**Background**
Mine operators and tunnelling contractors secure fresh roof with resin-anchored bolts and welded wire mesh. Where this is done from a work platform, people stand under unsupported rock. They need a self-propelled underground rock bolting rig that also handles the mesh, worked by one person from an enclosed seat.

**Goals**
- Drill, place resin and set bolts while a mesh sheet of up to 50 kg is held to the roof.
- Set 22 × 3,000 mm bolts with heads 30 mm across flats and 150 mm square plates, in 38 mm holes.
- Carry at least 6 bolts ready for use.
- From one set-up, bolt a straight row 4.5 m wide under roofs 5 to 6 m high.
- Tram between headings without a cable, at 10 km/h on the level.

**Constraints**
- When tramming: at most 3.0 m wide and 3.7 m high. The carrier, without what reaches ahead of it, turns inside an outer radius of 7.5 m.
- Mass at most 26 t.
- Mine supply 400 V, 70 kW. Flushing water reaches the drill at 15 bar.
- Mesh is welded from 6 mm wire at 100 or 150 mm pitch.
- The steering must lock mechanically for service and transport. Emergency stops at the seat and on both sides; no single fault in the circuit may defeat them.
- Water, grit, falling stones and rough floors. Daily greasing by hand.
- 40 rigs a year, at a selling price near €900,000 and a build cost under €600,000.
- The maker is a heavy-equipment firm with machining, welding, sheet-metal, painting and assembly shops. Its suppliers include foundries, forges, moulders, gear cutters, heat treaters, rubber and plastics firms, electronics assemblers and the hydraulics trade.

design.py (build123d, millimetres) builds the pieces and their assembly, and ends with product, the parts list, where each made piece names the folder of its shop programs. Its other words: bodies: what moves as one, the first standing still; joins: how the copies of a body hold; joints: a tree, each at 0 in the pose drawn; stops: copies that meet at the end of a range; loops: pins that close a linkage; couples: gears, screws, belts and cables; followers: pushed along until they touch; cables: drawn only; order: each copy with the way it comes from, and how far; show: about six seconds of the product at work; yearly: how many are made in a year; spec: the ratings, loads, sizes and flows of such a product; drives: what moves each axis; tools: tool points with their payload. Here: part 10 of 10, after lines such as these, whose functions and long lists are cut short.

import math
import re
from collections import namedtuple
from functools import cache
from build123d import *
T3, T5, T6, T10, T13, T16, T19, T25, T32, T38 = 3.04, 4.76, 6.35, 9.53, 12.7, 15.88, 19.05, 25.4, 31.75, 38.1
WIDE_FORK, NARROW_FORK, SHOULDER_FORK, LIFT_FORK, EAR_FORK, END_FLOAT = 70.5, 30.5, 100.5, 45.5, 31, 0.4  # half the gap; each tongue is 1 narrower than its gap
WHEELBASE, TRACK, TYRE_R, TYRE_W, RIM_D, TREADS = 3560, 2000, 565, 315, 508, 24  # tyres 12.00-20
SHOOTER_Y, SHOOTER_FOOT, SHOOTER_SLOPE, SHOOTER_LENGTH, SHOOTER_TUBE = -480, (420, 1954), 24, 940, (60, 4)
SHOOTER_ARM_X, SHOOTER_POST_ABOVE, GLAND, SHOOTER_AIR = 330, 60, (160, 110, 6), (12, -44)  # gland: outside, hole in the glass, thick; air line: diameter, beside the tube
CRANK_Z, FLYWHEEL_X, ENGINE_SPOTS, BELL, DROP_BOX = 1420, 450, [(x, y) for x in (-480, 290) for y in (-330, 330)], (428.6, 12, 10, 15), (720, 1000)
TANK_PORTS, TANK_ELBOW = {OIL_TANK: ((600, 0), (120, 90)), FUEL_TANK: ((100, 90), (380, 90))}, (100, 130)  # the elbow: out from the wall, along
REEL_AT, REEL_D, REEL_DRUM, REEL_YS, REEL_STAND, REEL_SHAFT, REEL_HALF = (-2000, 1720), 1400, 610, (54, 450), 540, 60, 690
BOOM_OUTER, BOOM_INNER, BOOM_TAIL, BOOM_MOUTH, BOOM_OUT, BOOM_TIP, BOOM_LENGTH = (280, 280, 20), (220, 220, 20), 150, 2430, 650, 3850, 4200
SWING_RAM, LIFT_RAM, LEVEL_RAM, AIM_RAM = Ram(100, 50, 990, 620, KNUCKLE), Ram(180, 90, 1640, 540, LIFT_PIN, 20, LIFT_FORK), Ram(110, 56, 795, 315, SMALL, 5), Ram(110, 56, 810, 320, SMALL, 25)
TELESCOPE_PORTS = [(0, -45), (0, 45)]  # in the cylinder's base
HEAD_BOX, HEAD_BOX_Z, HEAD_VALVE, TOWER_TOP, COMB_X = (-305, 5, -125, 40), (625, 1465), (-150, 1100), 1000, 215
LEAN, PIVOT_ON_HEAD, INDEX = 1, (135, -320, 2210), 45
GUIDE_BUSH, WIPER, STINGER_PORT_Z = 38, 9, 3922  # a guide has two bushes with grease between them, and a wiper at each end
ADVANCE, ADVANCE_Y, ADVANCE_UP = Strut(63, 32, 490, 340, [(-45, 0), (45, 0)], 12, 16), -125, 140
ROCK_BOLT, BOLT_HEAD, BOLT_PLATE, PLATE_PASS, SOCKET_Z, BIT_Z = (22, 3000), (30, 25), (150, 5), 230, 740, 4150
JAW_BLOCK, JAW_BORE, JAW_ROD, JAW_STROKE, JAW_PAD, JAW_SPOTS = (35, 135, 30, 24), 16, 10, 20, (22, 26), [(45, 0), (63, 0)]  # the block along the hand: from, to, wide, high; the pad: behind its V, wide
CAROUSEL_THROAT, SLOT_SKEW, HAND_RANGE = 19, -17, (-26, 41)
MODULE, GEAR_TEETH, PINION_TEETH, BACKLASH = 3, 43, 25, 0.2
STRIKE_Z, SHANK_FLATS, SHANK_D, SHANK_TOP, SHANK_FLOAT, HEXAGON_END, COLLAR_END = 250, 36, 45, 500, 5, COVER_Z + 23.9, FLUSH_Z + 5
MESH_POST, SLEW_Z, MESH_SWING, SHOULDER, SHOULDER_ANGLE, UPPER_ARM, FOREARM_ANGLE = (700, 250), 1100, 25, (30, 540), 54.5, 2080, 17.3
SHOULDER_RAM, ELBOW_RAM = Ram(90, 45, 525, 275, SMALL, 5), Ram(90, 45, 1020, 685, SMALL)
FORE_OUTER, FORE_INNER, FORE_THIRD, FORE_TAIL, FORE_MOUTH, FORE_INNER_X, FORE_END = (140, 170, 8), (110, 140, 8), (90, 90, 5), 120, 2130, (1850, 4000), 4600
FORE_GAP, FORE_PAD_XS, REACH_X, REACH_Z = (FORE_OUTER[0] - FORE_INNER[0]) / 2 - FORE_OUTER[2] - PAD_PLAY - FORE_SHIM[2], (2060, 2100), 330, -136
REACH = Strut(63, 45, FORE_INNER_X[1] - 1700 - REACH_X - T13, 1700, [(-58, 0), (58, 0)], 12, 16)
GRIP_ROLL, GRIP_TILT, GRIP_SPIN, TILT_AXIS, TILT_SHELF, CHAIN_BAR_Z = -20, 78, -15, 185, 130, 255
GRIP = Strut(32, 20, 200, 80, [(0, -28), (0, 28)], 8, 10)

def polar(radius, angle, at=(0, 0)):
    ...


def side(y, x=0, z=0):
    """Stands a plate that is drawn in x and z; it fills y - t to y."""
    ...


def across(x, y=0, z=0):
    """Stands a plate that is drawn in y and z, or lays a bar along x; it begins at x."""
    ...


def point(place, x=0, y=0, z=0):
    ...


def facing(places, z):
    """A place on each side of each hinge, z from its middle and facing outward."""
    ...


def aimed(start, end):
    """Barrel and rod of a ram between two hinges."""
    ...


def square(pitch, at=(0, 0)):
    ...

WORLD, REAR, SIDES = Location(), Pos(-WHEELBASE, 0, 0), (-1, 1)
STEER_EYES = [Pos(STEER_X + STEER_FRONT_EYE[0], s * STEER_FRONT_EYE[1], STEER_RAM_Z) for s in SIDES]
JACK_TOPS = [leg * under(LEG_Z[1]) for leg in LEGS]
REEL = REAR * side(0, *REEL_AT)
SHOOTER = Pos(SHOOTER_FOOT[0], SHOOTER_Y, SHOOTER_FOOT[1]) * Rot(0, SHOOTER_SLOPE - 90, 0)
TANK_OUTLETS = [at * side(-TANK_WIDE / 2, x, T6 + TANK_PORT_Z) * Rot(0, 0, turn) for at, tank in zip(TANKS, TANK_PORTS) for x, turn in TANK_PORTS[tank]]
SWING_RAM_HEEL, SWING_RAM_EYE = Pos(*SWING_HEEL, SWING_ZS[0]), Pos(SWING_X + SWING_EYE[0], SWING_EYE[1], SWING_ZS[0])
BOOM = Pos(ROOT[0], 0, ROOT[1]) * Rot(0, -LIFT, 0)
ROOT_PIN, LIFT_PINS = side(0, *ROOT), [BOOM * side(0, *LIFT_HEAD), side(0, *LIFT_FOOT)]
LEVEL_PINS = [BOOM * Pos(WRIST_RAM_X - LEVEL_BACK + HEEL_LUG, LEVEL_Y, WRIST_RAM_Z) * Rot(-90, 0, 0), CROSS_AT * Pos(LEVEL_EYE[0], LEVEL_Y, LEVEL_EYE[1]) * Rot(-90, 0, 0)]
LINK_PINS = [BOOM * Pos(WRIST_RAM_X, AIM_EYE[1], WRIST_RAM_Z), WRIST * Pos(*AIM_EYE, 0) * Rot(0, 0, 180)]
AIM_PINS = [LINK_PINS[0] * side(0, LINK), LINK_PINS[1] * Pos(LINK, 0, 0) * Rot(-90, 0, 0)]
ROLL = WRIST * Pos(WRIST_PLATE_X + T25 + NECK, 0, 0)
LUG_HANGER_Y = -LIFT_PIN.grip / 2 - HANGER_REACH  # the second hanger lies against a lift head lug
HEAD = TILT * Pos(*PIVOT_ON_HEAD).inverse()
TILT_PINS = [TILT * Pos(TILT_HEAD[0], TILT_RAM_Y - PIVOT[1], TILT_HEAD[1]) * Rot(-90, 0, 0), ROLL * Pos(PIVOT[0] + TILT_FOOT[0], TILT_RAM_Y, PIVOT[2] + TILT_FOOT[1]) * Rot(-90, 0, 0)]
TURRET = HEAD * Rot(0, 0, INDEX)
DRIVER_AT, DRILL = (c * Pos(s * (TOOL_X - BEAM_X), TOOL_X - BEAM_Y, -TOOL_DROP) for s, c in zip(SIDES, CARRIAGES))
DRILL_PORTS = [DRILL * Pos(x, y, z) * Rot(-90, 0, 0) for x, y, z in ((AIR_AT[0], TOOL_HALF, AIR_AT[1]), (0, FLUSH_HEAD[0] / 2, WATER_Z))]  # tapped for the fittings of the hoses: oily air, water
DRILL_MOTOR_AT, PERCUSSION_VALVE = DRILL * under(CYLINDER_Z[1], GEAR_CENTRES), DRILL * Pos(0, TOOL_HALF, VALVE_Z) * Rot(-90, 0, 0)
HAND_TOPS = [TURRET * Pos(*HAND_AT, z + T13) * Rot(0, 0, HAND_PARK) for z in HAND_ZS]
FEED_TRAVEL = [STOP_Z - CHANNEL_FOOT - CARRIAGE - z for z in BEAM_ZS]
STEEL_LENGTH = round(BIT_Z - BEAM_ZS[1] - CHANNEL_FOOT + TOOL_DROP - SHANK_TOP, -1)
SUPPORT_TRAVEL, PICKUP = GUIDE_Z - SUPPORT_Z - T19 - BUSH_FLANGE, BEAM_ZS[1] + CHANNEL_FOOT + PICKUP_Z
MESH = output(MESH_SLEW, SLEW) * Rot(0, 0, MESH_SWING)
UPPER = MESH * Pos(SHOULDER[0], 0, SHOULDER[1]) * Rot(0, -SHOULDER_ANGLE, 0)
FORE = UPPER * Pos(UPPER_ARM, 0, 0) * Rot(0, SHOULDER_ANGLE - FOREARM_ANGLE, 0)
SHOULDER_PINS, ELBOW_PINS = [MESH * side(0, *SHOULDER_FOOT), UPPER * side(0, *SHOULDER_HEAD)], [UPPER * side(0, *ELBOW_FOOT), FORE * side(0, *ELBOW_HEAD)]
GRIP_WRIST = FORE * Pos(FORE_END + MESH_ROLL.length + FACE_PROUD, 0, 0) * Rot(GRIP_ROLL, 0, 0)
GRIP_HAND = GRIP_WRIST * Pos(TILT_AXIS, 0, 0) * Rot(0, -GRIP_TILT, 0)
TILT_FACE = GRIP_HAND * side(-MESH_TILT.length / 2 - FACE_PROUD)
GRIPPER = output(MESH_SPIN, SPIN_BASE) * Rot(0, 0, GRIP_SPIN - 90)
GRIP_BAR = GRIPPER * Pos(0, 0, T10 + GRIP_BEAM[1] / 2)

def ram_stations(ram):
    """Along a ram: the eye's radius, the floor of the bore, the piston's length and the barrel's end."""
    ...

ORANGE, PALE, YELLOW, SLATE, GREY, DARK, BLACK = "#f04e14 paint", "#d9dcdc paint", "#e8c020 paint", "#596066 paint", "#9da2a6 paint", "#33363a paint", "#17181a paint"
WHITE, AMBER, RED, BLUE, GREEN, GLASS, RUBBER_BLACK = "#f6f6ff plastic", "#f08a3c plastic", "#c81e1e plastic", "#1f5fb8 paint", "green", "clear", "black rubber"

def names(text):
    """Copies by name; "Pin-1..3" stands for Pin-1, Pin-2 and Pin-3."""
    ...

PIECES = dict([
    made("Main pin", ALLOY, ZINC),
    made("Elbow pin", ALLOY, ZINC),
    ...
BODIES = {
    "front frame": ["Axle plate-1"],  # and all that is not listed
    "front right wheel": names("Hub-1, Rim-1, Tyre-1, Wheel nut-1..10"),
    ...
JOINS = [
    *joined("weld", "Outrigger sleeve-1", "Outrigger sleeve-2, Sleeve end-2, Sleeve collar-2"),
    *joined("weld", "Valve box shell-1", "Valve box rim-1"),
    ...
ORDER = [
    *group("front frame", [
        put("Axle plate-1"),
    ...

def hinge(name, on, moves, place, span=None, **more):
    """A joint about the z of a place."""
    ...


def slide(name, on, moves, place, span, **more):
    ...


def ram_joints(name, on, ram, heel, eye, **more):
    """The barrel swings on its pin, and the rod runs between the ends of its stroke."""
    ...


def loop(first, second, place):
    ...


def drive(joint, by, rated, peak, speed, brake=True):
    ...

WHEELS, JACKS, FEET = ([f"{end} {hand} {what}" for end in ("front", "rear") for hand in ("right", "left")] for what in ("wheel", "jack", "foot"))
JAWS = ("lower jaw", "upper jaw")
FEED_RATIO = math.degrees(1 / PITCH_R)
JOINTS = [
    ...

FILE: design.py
    *ram_joints("shoulder", "mesh post", SHOULDER_RAM, *SHOULDER_PINS),
    hinge("mesh elbow", "upper arm", "forearm", FORE * side(0), [bend + SHOULDER_ANGLE - FOREARM_ANGLE for bend in (-118, 22)]),
    *ram_joints("elbow", "upper arm", ELBOW_RAM, *ELBOW_PINS),
    slide("mesh telescope", "forearm", "forearm slide", FORE * across(FORE_MOUTH), (-REACH.stroke, 0)),
    hinge("gripper roll", "forearm slide", "grip wrist", GRIP_WRIST * across(0), (-90 - GRIP_ROLL, 90 - GRIP_ROLL)),
    hinge("gripper tilt", "grip wrist", "grip hand", TILT_FACE, (-90 - GRIP_TILT, 90 - GRIP_TILT)),
    hinge("mesh spin", "grip hand", "gripper", GRIPPER),
    slide("grip", "gripper", "claw", GRIP_BAR * Rot(0, 0, 180) * across(0), (-GRIP.stroke, 0)),
]

LOOPS = [
    *[loop(f"{hand} steering rod", "front frame", eye) for hand, eye in zip(("right", "left"), STEER_EYES)],
    loop("swing rod", "swing post", SWING_RAM_EYE), loop("lift rod", "swing post", LIFT_PINS[1]), loop("level rod", "cross", LEVEL_PINS[1]),
    *[loop("eye link", "wrist", lug) for lug in facing(LINK_PINS[1:], NARROW_FORK - 5)],
    loop("tilt rod", "roll housing", TILT_PINS[1]), loop("shoulder rod", "upper arm", SHOULDER_PINS[1]), loop("elbow rod", "forearm", ELBOW_PINS[1]),
]

COUPLES = [
    *[c for k, (tool, belt) in enumerate((("bolt", "Bolting chain-1"), ("drill", "Drilling chain-1")), 1) for c in (
        {"follows": f"{tool} sprocket", "drive": f"{tool} feed", "ratio": FEED_RATIO, "between": [f"Drive sprocket-{k}", f"Chain anchor-{k}"], "belt": belt},
        {"follows": f"{tool} idler", "drive": f"{tool} sprocket", "between": [f"Idler sprocket-{k}", f"Drive sprocket-{k}"], "belt": belt})],
    {"follows": "drill pinion", "drive": "drill spin", "ratio": -GEAR_TEETH / PINION_TEETH, "between": ["Drill pinion-1", "Chuck gear-1"]},
]

# Rated is no more than the drive gives at 175 bar, or at its reducing valve's setting; peak is at the relief valves' 210. A cylinder on a hinge counts with its lever as drawn,
# in the direction that lifts or else in the weaker one. The brakes are counterbalance and lock valves, the feed motors' own, and on the axes that bear no weight the banks' closed spools
DRIVES = [
    drive("steering", "Steering barrel-1, Steering rod-1", 40000, 48000, 13),  # the figures of one of its two cylinders
    *[drive(f"{hand} outrigger", f"Spreader barrel-{k}, Spreader rod-{k}", 20000, 24000, 100) for k, hand in enumerate(("right", "left"), 1)],
    *[drive(jack, f"Jack barrel-{k}, Jack rod-{k}", 135000, 160000, 80) for k, jack in zip((3, 4, 1, 2), JACKS)],
    drive("hose reel", "Reel motor-1, Reel motor hub-1", 500, 600, 90),
    drive("cable reel", "Slip ring case-1, Slip ring hub-1", 500, 600, 90),
    drive("boom swing", "Swing barrel-1, Swing rod-1", 59000, 71000, 8),
    drive("boom lift", "Lift barrel-1, Lift rod-1", 200000, 240000, 6),
    drive("boom telescope", "Telescope barrel-1, Telescope rod-1", 147000, 177000, 150),
    drive("wrist tilt", "Level barrel-1, Level rod-1", 29500, 35500, 6),
    drive("wrist swing", "Aim barrel-1, Aim rod-1", 25000, 30000, 8),
    drive("head roll", "Roll shaft-1, Roll actuator-1", 13300, 16000, 15),
    drive("head tilt", "Tilt barrel-1, Tilt rod-1", 9000, 11000, 10),
    drive("head advance", "Advance rod-1, Advance barrel-1", 40000, 48000, 100),
    drive("stinger", "Stinger barrel-1, Stinger rod-1", 12000, 15000, 100),
    drive("index", "Index shaft-1, Index actuator-1", 3000, 3600, 22),
    # the thrust stays under half of the 20 kN that buckle the drill steel on either side of its travelling support
    *[drive(f"{tool} feed", f"Feed motor-{k}, Feed motor shaft-{k}", 8000, 9000, 300) for k, tool in enumerate(("bolt", "drill"), 1)],
    drive("bolt spin", "Bolt driver-1, Driver socket-1", 210, 250, 2400, brake=False),
    drive("drill spin", "Drill motor-1, Drill motor shaft-1", 340, 410, 3180, brake=False),
    drive("percussion", "Drill cylinder-1, Drill piston-1", 6000, 6200, 11600, brake=False),
    drive("carousel", "Carousel motor-1, Carousel motor shaft-1", 165, 200, 30),
    drive("bolt hands", "Carousel motor-2, Carousel motor shaft-2", 165, 200, 60),
    *[drive(jaw, f"Jaw cylinder-{k}, Hand jaw-{k}", 1000, 1000, 60) for k, jaw in enumerate(JAWS, 1)],
    drive("mesh swing", "Mesh slew-1, Mesh slew shaft-1", 4100, 5000, 15),
    drive("mesh shoulder", "Shoulder barrel-1, Shoulder rod-1", 27000, 32000, 8),
    drive("mesh elbow", "Elbow barrel-1, Elbow rod-1", 18000, 22000, 10),
    drive("mesh telescope", "Reach barrel-1, Reach rod-1", 24000, 25000, 200),
    drive("gripper roll", "Grip roll actuator-1, Grip roll shaft-1", 750, 900, 30),
    drive("gripper tilt", "Grip tilt actuator-1, Grip tilt shaft-1", 750, 900, 30),
    drive("mesh spin", "Spin motor-1, Spin shaft-1", 165, 200, 60),
    drive("grip", "Grip barrel-1, Grip rod-1", 5000, 6000, 60),
]


def run(body, place, *points):
    return [(body, point(place, *p)) for p in points]


def port(ram, pins, hand=1):
    """The way square onto a cylinder's valve block."""
    return [point(aimed(*pins)[0], ram_stations(ram)[1] + 105, hand * (0.58 * ram.bore + out)) for out in (80, 30)]


def jack_port(k):
    """The way out of a jack, through its cap."""
    return [point(JACK_TOPS[k], 0, 0, z) for z in (0, -90)]


def tank_port(k):
    """The way straight out of an elbow."""
    return run("rear frame", TANK_OUTLETS[k], *[(TANK_ELBOW[1] + out, 0, TANK_ELBOW[0]) for out in (0, 100)])


def headings(stops):
    """At each stop, the direction of the arc through it and its neighbours."""
    chords = [b - a for (_, a), (_, b) in zip(stops, stops[1:])]
    ways = [(u / u.dot(u) + v / v.dot(v)).normalized() for u, v in zip(chords, chords[1:])]
    first, last = (u * (2 * u.dot(w) / u.dot(u)) - w for u, w in ((chords[0], ways[0]), (chords[-1], ways[-1])))
    return [first, *ways, last]


def beside(stops, aside, up):
    """One line's place in a bundle."""
    line, sideways = [], Vector(0, 1, 0)
    for (body, at), heading in zip(stops, headings(stops)):
        sideways = (sideways - heading * sideways.dot(heading)).normalized()
        line.append((body, at + sideways * aside + heading.cross(sideways) * up))
    return line


def cable(d, finish, *runs):
    stops = [stop for stops in runs for stop in stops]
    return {"d": d, "finish": finish, "through": [[body, list(at), list(heading)] for (body, at), heading in zip(stops, headings(stops))]}


def strap(d, finish, stops, k, r):
    """A band of radius r round a bundle, at one of its stops."""
    (body, at), heading = stops[k], headings(stops)[k]
    return cable(d, finish, run(body, Plane(at, z_dir=heading).location, *[(*polar(r, 45 * n), 0) for n in range(9)]))


HOSE, BLUE_HOSE, CABLE, RED_CABLE, SLEEVE_GREY, CARRIER, EARTH = RUBBER_BLACK, "#2f78d8 plastic", "#202124 plastic", RED, "#6b6b74 plastic", "#a9abb0 plastic", "#7fae2a plastic"

# The ways that several lines share, with a loop of slack at each joint
REEL_WAY_ZS = (270, 310, 400, 560, 730)
CORE_WAY = run("cable reel", REEL, (-51, -109, -160), (-125, -60, -150), (-95, 0, -160), (-20, 5, -205), *[(0, 0, -z) for z in REEL_WAY_ZS])
TRUNK = [*run("rear frame", REAR, (820, -480, 1480), (1130, -530, 1150), (1400, -570, 800)),
    *run("front frame", WORLD, (-1400, -540, 660), (-780, -510, 690), (-310, -530, 630), (10, -560, 900))]
BOOM_WAY = [*run("front frame", WORLD, (440, -590, 1010), (780, -570, 850), (1180, -430, 940)),
    *run("boom", BOOM, (400, -200, -260), (760, -230, -540), (1330, -230, -520), (2080, LUG_HANGER_Y, -270), (2500, -230, -500)),
    *run("boom slide", BOOM, (2870, -230, -780), (3210, -220, -490), (3640, -166, -230)), *run("wrist", ROLL, (-730, -190, -600), (-640, -200, -980), (-530, -200, -1130))]
COMB_WAY = [*run("roll housing", ROLL, (-200, -110, 480), (-200, -250, 130), (-150, -260, -230), (222, -140, -345), (560, -20, -310), (640, 240, -100))]
MESH_WAY = [*run("front frame", WORLD, (410, 70, 1180), (290, 110, 1280), (230, 100, 1510)), *run("mesh post", MESH, (-150, 170, 480)), *run("upper arm", UPPER, (250, 135, 40), (800, 130, 40))]
ELBOW_WAY = [*run("upper arm", UPPER, (1300, 150, 20), (1700, 130, 160), (1890, 40, 390), (2220, -70, 330)), *run("forearm", FORE, (330, -125, 110), (500, -125, -80))]
CHAIN_WAY = [*run("forearm", FORE, (900, -90, -120), (1900, -95, -110), (2250, -130, -20), (2260, -50, 120))]

# 400 V 160 A: trailing cable on the reel, its four cores through the stub shaft, slip rings, cabinet; from its breaker and contactors to the main motor (100 A), compressor (15 A) and water pump (8 A).
# Each of these cables has an earth core; the cabinet's earth bar is bonded to a stud on the rear frame, and a strap joins the front frame to it.
# 24 V 40 A: two batteries in series, charged by the alternator or the cabinet's charger; they feed the starter and, through the cabinet, the tail lamps, the beacon and the control cable.
# The control cable brings 24 V 25 A, both stop channels, the feedback loop and the coil lines of the contactor and the run relays to the driver board. The board feeds the four valve banks (1.2 A each), the main contactor, the run relays and the
# relays of lamps (2 A each) and horn; CAN in the same cables links the control panel, the banks' sections and the inclination sensor.
# The stop circuit has two channels, on four cores to each stop button: their first contacts lie in series with the board's force-guided relay K1, their second ones with K2. Either relay alone
# cuts the valve banks, the main contactor and the diesel, whose two run relays lie in series, one on K1 and one on K2; the spools close, the oil that is shut in holds every axis,
# the diesel stops, the gearbox falls into neutral and the spring brakes go on. The control panel's reset button starts them again
# only if the feedback loop, through the break contacts of K1, K2 and both run relays and the main contactor's mirror contact, shows that all five have opened.
CABLES = [
    # supply
    cable(56, RUBBER_BLACK, run("rear frame", REAR, (-2430, 175, 2150), (-2920, 175, 1500), (-3150, 175, 600), (-3530, 175, 70), (-3900, 175, 42), (-4300, 175, 32))),
    cable(56, RUBBER_BLACK, run("cable reel", REEL, (298, 63, -253), (241, -65, -235), (97, -139, -190), (-51, -109, -160))),
    *[cable(14, CABLE, beside(CORE_WAY, aside, up)) for aside, up in square(14)],
    cable(32, HOSE, run("rear frame", REAR, (-2290, -390, 1880), (-2920, -390, 1450), (-3150, -390, 600), (-3530, -390, 60), (-3900, -390, 28), (-4300, -390, 18))),
    cable(32, HOSE, run("hose reel", REEL, *[(*polar(REEL_DRUM / 2 + 19, 45 * k + 45), 255 + 4.2 * k) for k in range(41)])),
    cable(32, HOSE, run("hose reel", REEL, (229, 229, 255), (300, 100, 250), (260, -50, 230), (140, -70, 170), (30, -15, 190), *[(0, 0, z) for z in REEL_WAY_ZS])),
    cable(36, CABLE, run("rear frame", REAR, (-1870, 740, 1720), (-1650, 720, 1640), (-1480, 650, 1400), (-1420, 785, 1200))),
    cable(36, CABLE, run("rear frame", REAR, (-1230, 900, 2050), (-950, 760, 2080), (-400, 400, 2130), (100, -300, 2080), (200, -660, 1900))),
    cable(18, CABLE, run("rear frame", REAR, (-1230, 850, 1050), (-1170, 660, 1010), (-1180, -450, 1040), (-1300, -730, 1150))),
    cable(16, CABLE, run("rear frame", REAR, (-2530, 850, 1050), (-2650, 710, 1030), (-2680, 270, 1040), (-2680, -400, 990), (-2620, -640, 1100), (-2440, -790, 1450))),
    cable(14, CABLE, run("rear frame", REAR, (-2000, -990, 1300), (-1940, -990, 1340), (-1880, -990, 1300))),
    cable(14, RED_CABLE, run("rear frame", REAR, (-1800, -950, 1300), (-1700, -710, 1440), (-1100, -520, 1500), (-650, -420, 1520), (-430, -310, 1570))),

    cable(14, CABLE, run("rear frame", REAR, (-2080, -950, 1300), (-1900, -700, 1430), (-1100, -490, 1470), (-650, -380, 1450), (-420, -190, 1400))),
    cable(14, CABLE, run("rear frame", REAR, (-1800, -1030, 1300), (-1700, -900, 1400), (-1630, -740, 1070), (-1200, -440, 1050), (-1170, 600, 1040), (-1230, 820, 1120))),
    # earth: the cabinet's bar to the rear frame, and the strap across the articulation
    cable(8, EARTH, run("rear frame", REAR, (-1230, 900, 1050), (-1170, 900, 1030), (-1140, 900, 957))),
    cable(8, EARTH, run("rear frame", REAR, (1355, -330, 1060), (1320, -330, 1100), (1370, -330, 1160), (1560, -300, 1150)),
          run("front frame", WORLD, (-1780, -250, 1130), (-1560, -300, 1150), (-1400, -330, 1150), (-1346, -330, 1110), (-1355, -330, 1060))),
    # lamps and stop buttons of the rear frame
    cable(10, CABLE, run("rear frame", REAR, (-2530, 1000, 1100), (-2680, 970, 1100), (-2793, 950, 1095))),
    cable(10, CABLE, run("rear frame", REAR, (-2530, 820, 1100), (-2680, 760, 1100), (-2793, 700, 1095))),
    cable(10, CABLE, run("rear frame", REAR, (-2530, 880, 1020), (-2710, 700, 1050), (-2700, 280, 1020), (-2700, -390, 970), (-2730, -600, 1020), (-2793, -700, 1095))),
    cable(10, CABLE, run("rear frame", REAR, (-2530, 910, 1000), (-2720, 790, 1050), (-2695, 460, 980), (-2745, -600, 1010), (-2740, -850, 1020), (-2793, -950, 1095))),
    cable(8, CABLE, run("rear frame", REAR, (-1230, 1000, 1500), (-990, 1010, 1500), (-680, 1100, 1500), (-140, 1058, 1460), (-20, 1125, 1490))),
    cable(8, CABLE, run("rear frame", REAR, (-1230, 960, 1500), (-1150, 760, 1410), (-1140, 450, 1400), (-1140, -710, 1410), (-1060, -980, 1400), (-900, -1090, 1410), (-620, -1095, 1430), (-320, -1080, 1420), (-170, -1040, 1440), (-20, -1125, 1490))),
    cable(8, CABLE, run("rear frame", REAR, (-1230, 940, 2150), (-1000, 800, 2180), (-400, 0, 2250), (-100, -160, 2290), (-35, -200, 2380))),
    # the cabinet's two run relays, in series, feed the diesel's fuel solenoid and starter relay, and through the engine's loom the gearbox's clutch valves
    cable(12, CABLE, run("rear frame", REAR, (-1230, 830, 1960), (-980, 620, 2090), (-700, 400, 2080), (-480, 220, 1950), (-400, 140, 1860))),
    cable(10, CABLE, run("rear frame", REAR, (340, 60, 1780), (480, 70, 1800), (720, 50, 1730), (850, 0, CRANK_Z + 170))),
    # oil, fuel and water on the rear frame
    cable(60, HOSE, tank_port(0), run("rear frame", REAR, (900, 230, 1590), (870, -100, 1690), (680, -390, 1680), (300, -470, 1730), (-150, -440, 1740), (-400, -520, 1720), (-500, -655, 1700))),
    cable(32, HOSE, run("rear frame", REAR, (-780, -885, 1469), (-795, -780, 1490), (-840, -660, 1680), (-800, -560, 1960), (-560, -350, 2190), (-200, 200, 2220), (-20, 380, 2050), (0, 410, 1850)), tank_port(1)[::-1]),
    cable(14, HOSE, tank_port(2), run("rear frame", REAR, (-610, 330, 1770), (-550, 210, 1790), (-450, 175, 1789))),
    cable(14, HOSE, tank_port(3), run("rear frame", REAR, (-340, 330, 1740), (-340, 270, 1789), (-340, 220, 1789))),
    cable(30, HOSE, run("rear frame", REAR, (-2280, -880, 1500), (-1900, -640, 1500), (-1400, -640, 1520), (-1150, -760, 1530), (-1030, -930, 1490), (-900, -970, 1469))),
    cable(14, HOSE, run("rear frame", REAR, (-570, 750, 1921), (-560, 600, 1980), (-460, 290, 1970), (-420, 140, 1820))),
    cable(32, HOSE, run("rear frame", REAR, (-2095, -780, 1720), (-2250, -800, 1800), (-2380, -880, 1660))),
    # the diesel's coolant and exhaust, and its pump, which feeds the pressure line while tramming
    cable(45, HOSE, run("rear frame", REAR, (-400, 0, 1959), (-500, 30, 2100), (-700, 60, 2170), (-860, 60, 2170))),
    cable(45, HOSE, run("rear frame", REAR, (-520, 130, 1330), (-700, 190, 1360), (-860, 220, 1415))),
    cable(70, CARRIER, run("rear frame", REAR, (-50, 250, 1709), (-250, 300, 1660), (-520, 315, 1460), (-650, 320, 1150), (-700, 320, 750), (-860, 320, 480))),
    cable(24, HOSE, run("rear frame", REAR, (1060, -65, 1420), (990, -260, 1470), (760, -400, 1510), (520, -450, 1520))),
    # through the articulation: pressure, return, control cable, water, air, and the work lines of reel, rear jacks and steering
    cable(32, HOSE, run("rear frame", REAR, (-440, -655, 1669), (-330, -480, 1640), (100, -430, 1560), (520, -450, 1520)), beside(TRUNK, 0, 0),
          run("front frame", WORLD, (130, -600, 1200), (200, -640, 1470), (260, -544, 1540))),
    cable(32, HOSE, run("rear frame", REAR, (-450, -885, 1469), (-445, -760, 1469), (-370, -570, 1480), (-150, -480, 1490), (100, -470, 1490), (520, -490, 1480)), beside(TRUNK, -34, 0),
          run("front frame", WORLD, (90, -610, 1180), (160, -630, 1530), (240, -544, 1570))),
    cable(18, CABLE, run("rear frame", REAR, (-1230, 860, 1900), (-980, 640, 2030), (-500, -300, 2050), (300, -420, 1800)), beside(TRUNK, 34, 0),
          run("front frame", WORLD, (400, -500, 1180), (850, -483, 1190), (1000, -483, 1265))),
    cable(30, HOSE, run("rear frame", REAR, (-330, -970, 1469), (-230, -930, 1445), (-190, -780, 1415), (-170, -600, 1430), (-60, -440, 1520), (100, -390, 1600), (520, -420, 1560)), beside(TRUNK, 0, 34),
          run("front frame", WORLD, (130, -640, 1120), (150, -660, 1300))),
    cable(24, HOSE, run("rear frame", REAR, (-1230, -880, 1300), (-1060, -670, 1450), (-600, -420, 1490), (100, -390, 1500), (520, -420, 1470)), beside(TRUNK, 0, -34),
          run("front frame", WORLD, (230, -560, 1030)), beside(BOOM_WAY, 40, -8),
          run("roll housing", ROLL, (-90, -160, -640), (222, -110, -450), (540, 0, -370), (560, 310, -130), (480, 330, 150))),
    cable(24, HOSE, run("rear frame", REAR, (-1905, -780, 1720), (-1700, -640, 1680), (-1100, -480, 1650), (100, -430, 1650), (520, -450, 1600)), beside(TRUNK, -32, 32),
          run("front frame", WORLD, (160, -560, 1250), (250, -630, 1420), (290, -544, 1520))),
    # the cable reel's motor lies in parallel with the hose reel's, so that each pulls at the set pressure and turns at its own speed
    cable(20, HOSE, run("rear frame", REAR, (-1905, -740, 1720), (-1800, -680, 1660), (-1700, -600, 1400), (-1500, -580, 1080), (-1200, -500, 1000), (-1150, 0, 1010),
          (-1220, 560, 1000), (-1600, 620, 1050), (-1750, 620, 1400), (-1780, 615, 1660), (-1870, 613, 1720))),
    cable(20, HOSE, run("rear frame", WORLD, *jack_port(2)),
          run("rear frame", REAR, (-900, -513, 1320), (-800, -517, 1340), (-760, -520, 1380), (-690, -510, 1450), (-400, -460, 1440), (100, -440, 1450), (520, -470, 1430)),
          beside(TRUNK, 32, -32), run("front frame", WORLD, (200, -590, 1200), (290, -620, 1420), (320, -544, 1520))),
    cable(20, HOSE, run("rear frame", WORLD, *jack_port(3)),
          run("rear frame", REAR, (-1090, 500, 1340), (-1160, 350, 1350), (-1170, -250, 1400), (-1050, -400, 1430), (-800, -410, 1420), (100, -400, 1420), (520, -420, 1420)),
          beside(TRUNK, -32, -32), run("front frame", WORLD, (230, -540, 1200), (330, -610, 1420), (355, -544, 1520))),
    cable(20, HOSE, run("rear frame", REAR, (979, -194, 804), (1040, -230, 980), (1150, -340, 1170), (1330, -500, 1120)), beside(TRUNK, 32, 32)[3:],
          run("front frame", WORLD, (260, -600, 1200), (360, -620, 1420), (385, -544, 1520))),
    cable(20, HOSE, run("rear frame", REAR, (968, 370, 804), (1060, 310, 980), (1150, 0, 1080), (1110, -180, 950), (1010, -194, 804))),
    # each axle's brakes: a pair of lines from the valve box, one for the wet discs and one that holds the spring brakes off
    cable(20, HOSE, run("front frame", WORLD, (255, -544, 1520), (180, -640, 1420), (110, -640, 1150), (60, -620, 850), (0, -580, TYRE_R + 95))),
    cable(20, HOSE, run("rear axle", REAR, (95, -580, TYRE_R), (330, -600, 620)), run("rear frame", REAR, (600, -580, 760), (900, -600, 840), (1160, -620, 850)), beside(TRUNK, -62, 0)[2:],
          run("front frame", WORLD, (150, -650, 1180), (240, -650, 1420), (285, -544, 1520))),
    # front jacks and outriggers
    cable(18, HOSE, run("front frame", WORLD, (420, -544, 1520), (480, -620, 1400), (800, -610, 1100), (1130, -870, 850), (1250, -1000, 690)),
          run("right outrigger", WORLD, (1335, -1350, 640), (1335, -1680, 760), (1270, -1740, 1130), (1320, -1750, 1310)), run("right outrigger", WORLD, *jack_port(0)[::-1])),
    cable(18, HOSE, run("front frame", WORLD, (450, -544, 1520), (520, -600, 1400), (880, -560, 1120), (1000, -380, 1120), (1000, 400, 1120), (1100, 850, 900)),
          run("left outrigger", WORLD, (1135, 1350, 660), (1145, 1680, 760), (1070, 1740, 1130), (1120, 1750, 1310)), run("left outrigger", WORLD, *jack_port(1)[::-1])),
    cable(16, HOSE, run("front frame", WORLD, (480, -544, 1520), (550, -620, 1380), (960, -700, 1040), (1160, -960, 840), (1250, -920, 740), (1260, -870, 730), (1260, -760, 680))),
    cable(16, HOSE, run("front frame", WORLD, (510, -544, 1520), (580, -600, 1400), (900, -530, 1090), (980, -380, 1080), (980, 370, 1060), (1200, 800, 870), (1400, 990, 800), (1455, 930, 740), (1460, 870, 730), (1460, 760, 680))),
    # driver box to the valve banks, the cabin, the lamps and the horn
    cable(12, CABLE, run("front frame", WORLD, (1000, -483, 1395), (950, -483, 1470), (720, -490, 1500), (574, -485, 1440))),
    cable(12, CABLE, run("front frame", WORLD, (1040, -483, 1265), (1020, -483, 1150), (700, -500, 1000), (620, -300, 920), (520, -150, 1150), (560, -130, 1300))),
    cable(14, CABLE, run("front frame", WORLD, (1040, -483, 1395), (960, -530, 1490), (620, -620, 1570), (250, -630, 1640), (130, -540, 1650), (110, -440, 1650), (20, -390, 1650), (-130, -520, 1640), (-230, -560, 1640), (-380, -450, 1640), (-430, -90, 1650))),
    cable(8, CABLE, run("front frame", WORLD, (-430, -120, 1950), (-380, -300, 1950), (-270, -412, 1900))),
    cable(10, CABLE, run("front frame", WORLD, (-430, -90, 1600), (-350, -510, 1640), (-230, -560, 1626), (-170, -700, 1800), (-190, -780, 2300), (-190, -880, 2435))),
    cable(10, CABLE, run("front frame", WORLD, (-190, -930, 2435), (-190, -1005, 2390), (-190, -1080, 2435))),
    cable(8, CABLE, run("front frame", WORLD, (-190, -900, 2565), (-190, -930, 2660), (-200, -1000, 2733))),
    cable(10, CABLE, run("front frame", WORLD, (-430, -90, 1690), (-350, -480, 1680), (-230, -560, 1655), (-180, -400, 1800), (-200, 600, 1950), (-190, 780, 2300), (-190, 880, 2435))),
    cable(10, CABLE, run("front frame", WORLD, (-190, 930, 2435), (-190, 1005, 2390), (-190, 1080, 2435))),
    cable(10, CABLE, run("front frame", WORLD, (1080, -483, 1265), (1110, -490, 1050), (1270, -560, 810), (1530, -490, 835), (1600, -460, 700), (1600, -450, 563))),
    cable(10, CABLE, run("front frame", WORLD, (1600, -420, 563), (1595, -390, 610), (1580, -280, 630), (1575, 100, 600), (1580, 520, 630), (1595, 635, 610), (1600, 670, 563))),
    # resin cartridges: air to the shooter's collar and on through the gland to its cap, and the hose that takes them to the head
    cable(24, HOSE, run("front frame", WORLD, (60, -600, 1300), (40, -660, 1050), (-130, -800, 1230), (-130, -850, 1550), (-40, -800, 1880), (200, -680, 2020), (400, -600, 1975), (420, -538, 1954))),
    cable(SHOOTER_AIR[0], HOSE, run("front frame", SHOOTER, *[(0, SHOOTER_AIR[1], z) for z in (40, 200, 600, 700, 800)], (30, -60, SHOOTER_LENGTH - 60), (30, -60, SHOOTER_LENGTH + 60), (0, -25, SHOOTER_LENGTH + 95), (0, 0, SHOOTER_LENGTH + 45))),
    cable(42, BLUE_HOSE, run("front frame", SHOOTER, (0, 0, -80), (0, 0, -200)), run("front frame", WORLD, (1230, -600, 1620), (1620, -620, 1080), (1900, -690, 600), (2230, -780, 300), (2130, -790, 70), (1900, -800, 26), (1750, -900, 22), (1780, -1120, 22), (2130, -1400, 22), (2910, -1820, 22), (3520, -2260, 22), (4500, -2500, 22), (5200, -1800, 22), (5100, -900, 22), (4940, 330, 22), (4300, 980, 22), (4330, 1630, 22), (4660, 2220, 22), (4420, 2920, 22), (3660, 3220, 22), (3350, 2590, 22), (3720, 1810, 22), (4430, 1460, 60), (5200, 1100, 400)),
          run("turret", TURRET, (0, 440, -300), (0, 440, 20))),
    # along the boom: water; pressure, return and control cable to the head; percussion and spin lines to the drill; oil and control cable to the boom's valves
    cable(34, BLUE_HOSE, run("front frame", WORLD, (150, -660, 1300), (220, -650, 1150)), beside(BOOM_WAY, -30, 26),
          run("roll housing", ROLL, (-80, -220, -520), (-340, -270, 10), (-270, -30, 540), (-240, -100, 730), (-250, -10, 1000))),
    cable(30, HOSE, run("front frame", WORLD, (540, -544, 1560), (480, -640, 1450), (280, -620, 1230)), beside(BOOM_WAY, 0, 0),
          run("roll housing", ROLL, (-140, -210, -520), (-270, -260, 40), (-230, -50, 530), (-200, -100, 710), (-190, -66, 960))),
    cable(30, HOSE, run("front frame", WORLD, (560, -544, 1530), (510, -620, 1430), (460, -580, 1240)), beside(BOOM_WAY, 4, 38),
          run("roll housing", ROLL, (-120, -180, -520), (-290, -230, 30), (-270, -90, 550), (-215, -105, 710), (-150, -66, 960))),
    cable(14, CABLE, run("front frame", WORLD, (1080, -483, 1395), (1070, -550, 1410), (960, -610, 1300), (480, -540, 1260)), beside(BOOM_WAY, 34, 26),
          run("roll housing", ROLL, (-320, -180, -520), (-290, -220, 50), (-220, -80, 550), (-280, -50, 690), (-260, 0, 950))),
    cable(32, HOSE, run("front frame", WORLD, (480, -544, 1570), (430, -640, 1460), (290, -640, 1250)), beside(BOOM_WAY, -36, -14),
          run("roll housing", ROLL, (-40, -230, -700), (222, -180, -470), (530, -70, -390), (560, 240, -150), (480, 330, 150))),
    cable(32, HOSE, run("front frame", WORLD, (450, -544, 1570), (390, -630, 1500), (280, -590, 1250)), beside(BOOM_WAY, -6, -38),
          run("roll housing", ROLL, (-60, -210, -740), (222, -160, -520), (540, -50, -440), (560, 260, -200), (480, 330, 150))),
    cable(22, HOSE, run("front frame", WORLD, (420, -544, 1570), (360, -620, 1500), (250, -560, 1250)), beside(BOOM_WAY, 26, -34),
          run("roll housing", ROLL, (-140, -160, -665), (222, -110, -505), (540, 0, -425), (560, 310, -185), (480, 330, 150))),
    cable(26, HOSE, run("front frame", WORLD, (560, -544, 1570), (640, -630, 1450), (850, -600, 1120), (1250, -430, 1000)),
          run("boom", BOOM, (400, -220, -400), (800, -270, -440), (1080, -320, -360), (1190, -250, -290))),
    cable(12, CABLE, run("front frame", WORLD, (1080, -483, 1265), (1110, -470, 1100), (1260, -370, 1080)), run("boom", BOOM, (400, -300, -220), (810, -260, -290), (1170, -190, -180))),
    # ties keep the boom's bundle together, and a clamp the head's
    *[strap(8, CABLE, BOOM_WAY, k, 57) for k in (1, 2, 4, 5, 7, 8, 9, 11, 12)],
    strap(26, ORANGE, run("roll housing", ROLL, (-240, -150, 300), (-232, -104, 480), (-230, -75, 660)), 1, 98),
    # the boom's valves to its swing, lift, telescope and wrist cylinders
    cable(18, HOSE, run("boom", BOOM, (1220, -250, -300), (1100, -310, -360), (850, -200, -290), (700, 0, -220), (450, 200, -260)),
          run("front frame", WORLD, (1300, 480, 1120), (800, 700, 1050), (350, 770, 1040), (202, 767, 949))),
    cable(20, HOSE, run("boom", BOOM, (1460, -250, -300), (1560, -310, -380), (1680, -200, -500), (1735, -90, -510), (1752, -24, -468))),
    cable(18, HOSE, run("boom", BOOM, (1260, -250, -270), (1130, -310, -230), (800, -240, -100), (500, -190, 60), (330, -160, 200), (150, -45, 235), (70, 0, 160), (95, 0, 70), (BOOM_TAIL + T25, *TELESCOPE_PORTS[1]))),
    cable(16, HOSE, run("boom", BOOM, (1400, -250, -280), (1560, -320, -330), (2080, -240, -370), (2500, -290, -520)), run("boom slide", BOOM, (2860, -295, -750), (3250, -290, -520),
          (3500, -285, -280), (3720, -285, -250), (3790, -295, -340), (3630, -315, -400), (3420, -320, -330)),
          run("aim barrel", WORLD, *port(AIM_RAM, AIM_PINS, -1))),
    cable(16, HOSE, run("boom", BOOM, (1360, -250, -300), (1560, -330, -380), (2080, -200, -375), (2500, -165, -520)),
          run("boom slide", BOOM, (2860, -160, -740), (3130, 0, -400), (3060, 150, -110), (3120, 150, 150), (3300, 190, 215), (3405, 206, 164))),
    # the head's valves to tilt, advance, stinger, index, feeds, carousel and hands, the inclination sensor's lead, and the roll actuator's two lines
    cable(16, HOSE, run("roll housing", ROLL, (-150, -66, 1250), (-140, -100, 1120), (-150, -95, 720)), beside(COMB_WAY, 0, 0), run("roll housing", ROLL, (500, 270, 400), (450, 200, 900)),
          run("tilt barrel", ROLL, (410, 130, 1110), (333, 125, 1154))),
    cable(18, HOSE, run("roll housing", ROLL, (-120, -66, 1220), (-120, -100, 1100), (-120, -85, 720)), beside(COMB_WAY, 22, 0), run("column", HEAD, (330, -200, 1500), (38, -125, 1420))),
    cable(16, HOSE, run("roll housing", ROLL, (-180, -66, 1220), (-170, -100, 1100), (-180, -95, 720)), beside(COMB_WAY, -22, 0),
          run("column", HEAD, (360, -150, 2200), (290, -130, 3100), (150, -170, 3620), (40, -200, 3860), (0, -120, STINGER_PORT_Z), (0, -48, STINGER_PORT_Z))),
    cable(18, HOSE, run("roll housing", ROLL, (-150, -66, 1190), (-150, -100, 1090), (-140, -75, 720)), beside(COMB_WAY, 0, 22), run("turret", TURRET, (200, -250, 1350), (40, -57, 1150))),
    cable(24, HOSE, run("roll housing", ROLL, (-120, -66, 1150), (-140, -100, 1040), (-110, -70, 720)), beside(COMB_WAY, 30, 30)[:5],
          run("turret", TURRET, (420, -100, 1050), (500, 110, 610), (480, 150, 450), (440, 120, 400))),
    cable(24, HOSE, run("roll housing", ROLL, (-180, -66, 1150), (-180, -100, 1060), (-200, -60, 720)), beside(COMB_WAY, -30, 30)[:5],
          run("turret", TURRET, (100, -360, 950), (-60, -180, 390), (-240, -90, 110), (-353, 70, 110))),
    cable(16, HOSE, run("roll housing", ROLL, (-120, -66, 1100), (-110, -100, 980), (-90, -60, 720)), beside(COMB_WAY, 24, -26)[:5],
          run("turret", TURRET, (150, -330, 1000), (20, -120, 740), (0, 150, 700), (-100, 480, 710), (-260, 750, 750), (-250, 720, 865))),
    cable(16, HOSE, run("roll housing", ROLL, (-180, -66, 1100), (-180, -100, 970), (-170, -60, 720)), beside(COMB_WAY, -24, -26)[:5],
          run("turret", TURRET, (120, -350, 960), (40, -110, 690), (-10, 160, 670), (20, 330, 690), (80, 420, 770), (40, 395, 855), (-28, 380, 865))),
    # the jaws' line climbs the hands' shaft and branches at the lower hand
    cable(10, HOSE, run("roll housing", ROLL, (-150, -66, 1120), (-160, -105, 980), (-150, -60, 720)), beside(COMB_WAY, 0, -26)[:5],
          run("turret", TURRET, (135, -345, 980), (25, -115, 715), (-5, 160, 700), (20, 330, 720), (105, 410, 745), (135, 415, 860), (85, 400, 1000), (0, 320, 1180), (-90, 300, 1330)),
          run("hands", HAND_TOPS[0], (20, 52, -280), (30, 48, -80), (45, 50, 30), (85, 25, 70), (90, 0, JAW_BLOCK[3]))),
    cable(10, HOSE, run("hands", HAND_TOPS[0], (110, 0, JAW_BLOCK[3]), (100, 0, 80), (45, 0, 170), (28, 0, 330)),
          run("hands", HAND_TOPS[1], (28, 0, -900), (28, 0, -400), (24, 26, -200), (30, 45, -60), (48, 48, 30), (85, 25, 70), (90, 0, JAW_BLOCK[3]))),
    cable(8, CABLE, run("roll housing", ROLL, (-40, -10, 1000), (-10, -100, 750), (-40, -70, 620), (80, -160, 530), (260, -150, 500), (280, -115, 440), (215, -103, 425))),
    cable(20, HOSE, run("roll housing", ROLL, (-120, -66, 1050), (-130, -100, 940), (-70, -90, 720), (-20, -120, 580), (200, -170, 560), (440, -130, 400), (540, -20, 270), (565, 0, 185))),
    cable(20, HOSE, run("roll housing", ROLL, (-120, -66, 1020), (-120, -100, 900), (-50, -70, 720), (0, -100, 590), (200, -150, 580), (450, -100, 420), (570, 0, 280), (600, 10, 185))),
    # the drain lines of the drill and of the feed motors come back over the tower
    *[cable(16, HOSE, run("roll housing", ROLL, (30, HEAD_BOX[3], 960 - drop), (75, 70, 1010 - drop), (165, 45, 1050 - drop), (284, 40, 1055 - drop), (410, 50, 1040 - drop), (500, 90, 960 - drop), (545, 200, 700), (520, 300, 380), (480, 330, 150)))
      for drop in (-12, 16)],
    # sleeved bundles to the rock drill (spin, percussion, oily air, then water) and the bolt driver, long enough for their feeds
    cable(70, SLEEVE_GREY, run("roll housing", ROLL, (480, 330, 150), (430, 370, 420)), run("cradle", HEAD, (380, -275, 2545)),
          run("cradle", ROLL, (680, 280, 850), (930, 350, 670), (980, 540, 500), (980, 820, 490), (840, 1010, 520), (630, 1090, 470), (430, 1080, 190)),
          run("drill carriage", ROLL, (430, 1030, -400)), run("drill carriage", TURRET, (510, 274, 540))),
    cable(20, HOSE, run("drill carriage", TURRET, (510, 274, 560), (610, 290, 440), (490, 325, 360), (413, 311, 479))),
    cable(24, HOSE, run("drill carriage", TURRET, (510, 274, 560), (520, 360, 430), (460, 520, 440), (350, 520, 520)), run("drill carriage", PERCUSSION_VALVE, (0, 0, 45))),
    cable(12, HOSE, run("drill carriage", TURRET, (510, 274, 560), (520, 400, 600)), run("drill carriage", DRILL_PORTS[0], (60, 0, 90), (10, 0, 70), (0, 0, 0))),
    cable(60, SLEEVE_GREY, run("roll housing", ROLL, (-240, 40, 760), (-380, 200, 520), (-620, 420, -150)),
          run("bolt carriage", ROLL, (-840, 520, -750), (-870, 510, -1220), (-770, 520, -1640)), run("bolt carriage", TURRET, (-386, 330, 150))),
    cable(20, BLUE_HOSE, run("roll housing", ROLL, (-160, -66, 1020), (-150, -100, 900), (-160, -90, 720)), beside(COMB_WAY, 0, -46)[:4],
          run("turret", ROLL, (420, 100, -720), (600, 330, -950), (500, 420, -1160), (360, 450, -1030), (470, 560, -880)),
          run("drill carriage", DRILL, (170, 150, 480)), run("drill carriage", DRILL_PORTS[1], (60, -30, 120), (0, 0, 0))),

    # mesh arm
    cable(22, HOSE, run("front frame", WORLD, (240, -544, 1560), (180, -590, 1600), (110, -540, 1635), (110, -440, 1625), (170, -300, 1530), (220, -170, 1280), (340, -140, 1240), (440, -130, 1300))),
    cable(20, HOSE, run("front frame", WORLD, (780, -130, 1300), (790, -30, 1200), (870, 110, 1200), (842, 250, 1265))),
    cable(18, HOSE, run("front frame", WORLD, (500, -130, 1300), (430, -60, 1220), (380, 50, 1240), (270, 65, 1350), (240, 70, 1540)),
          run("mesh post", MESH, (-90, -160, 180), (220, -200, 140), (320, -100, 190)), run("shoulder barrel", MESH, (265, -24, 225))),
    cable(18, HOSE, run("front frame", WORLD, (530, -130, 1300), (450, -60, 1200)), beside(MESH_WAY, 20, 0), run("upper arm", UPPER, (980, 130, -20), (990, 110, -140)),
          run("elbow barrel", UPPER, (885, 24, -180))),
    cable(18, HOSE, run("front frame", WORLD, (560, -130, 1300), (480, -60, 1180)), beside(MESH_WAY, 0, 16), beside(ELBOW_WAY, 0, 16),
          run("forearm", FORE, (620, -100, -150), (720, -38, REACH_Z))),
    cable(18, BLUE_HOSE, run("front frame", WORLD, (590, -130, 1300), (500, -50, 1170)), beside(MESH_WAY, -20, 0), beside(ELBOW_WAY, -20, 0), beside(CHAIN_WAY, 0, 0)),
    cable(18, HOSE, run("front frame", WORLD, (620, -130, 1300), (520, -40, 1160)), beside(MESH_WAY, 0, -16), beside(ELBOW_WAY, 0, -16), beside(CHAIN_WAY, 0, -21)),
    # the cable carrier takes the wrist's four pairs of lines along the telescope; the grip's pair goes on through the spin motor's swivel
    cable(30, CARRIER, run("forearm", FORE, (2260, -50, 120), (2100, 0, 125), (1850, 0, 106), (1690, 0, 112), (1605, 0, 150), (1575, 0, 220), (1605, 0, 290), (1690, 0, 325), (1900, 0, 325)),
          run("forearm slide", FORE, (2790, 0, 262), (3500, 0, 255), (4250, 0, 255), (4480, 0, 130))),
    cable(14, HOSE, run("forearm slide", FORE, (4480, 0, 130), (4660, -90, 110), (4700, -130, -120), (4750, 0, -107))),
    cable(14, HOSE, run("forearm slide", FORE, (4480, 0, 130), (4690, -80, 110), (4890, -130, -170)), run("grip wrist", FORE, (5080, -70, -200), (5093, -40, -110))),
    cable(14, HOSE, run("forearm slide", FORE, (4480, 0, 130), (4590, 40, 150), (4750, 130, 60), (4950, 160, -130)), run("grip wrist", FORE, (5280, 120, -130)),
          run("grip hand", FORE, (5310, 220, 90), (5140, 156, 180))),
    cable(14, HOSE, run("forearm slide", FORE, (4480, 0, 130), (4590, 40, 170), (4750, 150, 90), (4950, 190, -150)), run("grip wrist", FORE, (5300, 100, -150)),
          run("grip hand", GRIP_HAND, (220, 190, -170), (260, 150, -30), (250, 85, 0))),
    cable(14, HOSE, run("gripper", GRIPPER, (-10, 55, -2), (-20, 120, 30), (-60, 110, 110), (-90, 19, 97))),
]

AWAY = {"boom swing": -14, "boom lift": -6, "boom telescope": -450, "wrist tilt": 6, "wrist swing": 14, "head roll": 40, "head tilt": -15,
        "mesh swing": 12, "mesh shoulder": 8, "mesh elbow": -22, "mesh telescope": -900, "gripper roll": 30, "gripper tilt": -40, "mesh spin": 60}
SHOW = [
    {"move": AWAY, "seconds": 1.4, "light": True},
    {"move": dict.fromkeys(AWAY, 0), "seconds": 1.4},  # the mesh is held to the roof, and the head is set under it
    {"move": {"stinger": ADVANCE_UP}, "seconds": 0.3},
    {"move": {"head advance": ADVANCE_UP, "stinger": 0}, "seconds": 0.4},  # the stinger stays on the rock and yields
    {"move": {"drill feed": FEED_TRAVEL[1], "drill spin": 1440}, "seconds": 1.3, "steady": True},
    {"move": {"drill feed": 0, "bolt hands": HAND_RANGE[1]}, "seconds": 0.6},
    {"move": {"index": -2 * INDEX, **dict.fromkeys(JAWS, JAW_STROKE)}, "seconds": 0.6},
    {"move": {"bolt feed": 400}, "seconds": 0.3},  # the hands guide the bolt until its tip is 145 deep in the hole
    {"move": dict.fromkeys(JAWS, 0), "seconds": 0.1},
    {"move": {"bolt hands": HAND_RANGE[0]}, "seconds": 0.3},
    {"move": {"bolt feed": FEED_TRAVEL[0] - 45, "bolt spin": 1080}, "seconds": 1},
    {"move": {"carousel": 45, "grip": -GRIP.stroke}, "seconds": 0.4},  # the next bolt comes before the hands, and the mesh is let go
]

product = {
    "name": "Underground rock bolting rig",
    "yearly": 40,
    "pieces": PIECES,
    "bodies": BODIES,
    "joins": JOINS,
    "joints": JOINTS,
    "loops": LOOPS,
    "couples": COUPLES,
    "followers": [{"joint": "steel support", "between": names("Steel support-1, Eye plate-11"), "toward": -1}],
    "stops": [{"joint": "steel support", "at": 0, "between": names("Slide shoe-5, Pin stop-36")}, {"joint": "steel support", "at": SUPPORT_TRAVEL, "between": names("Journal bush-6, Journal bush-5")}],
    "drives": DRIVES,
    "tools": [{"on": "Driver socket-1", "at": list(point(DRIVER_AT, 0, 0, SOCKET_Z)), "payload_kg": 15}, {"on": "Gripper beam-1", "at": list(point(GRIP_BAR, 0, 0, 100)), "payload_kg": 50}],
    "cables": CABLES,
    "order": ORDER,
    "show": SHOW,
    "spec": {"grams": 23_000_000, "volts": 400, "watts": 70_000,
             "flows": [{"of": "water", "bar": 15, "in": list(point(DRILL_PORTS[1], 0, 0, -3)), "out": list(point(DRILL, 0, 0, SHANK_TOP + STEEL_LENGTH - 3)), "bore": 3}]},
}
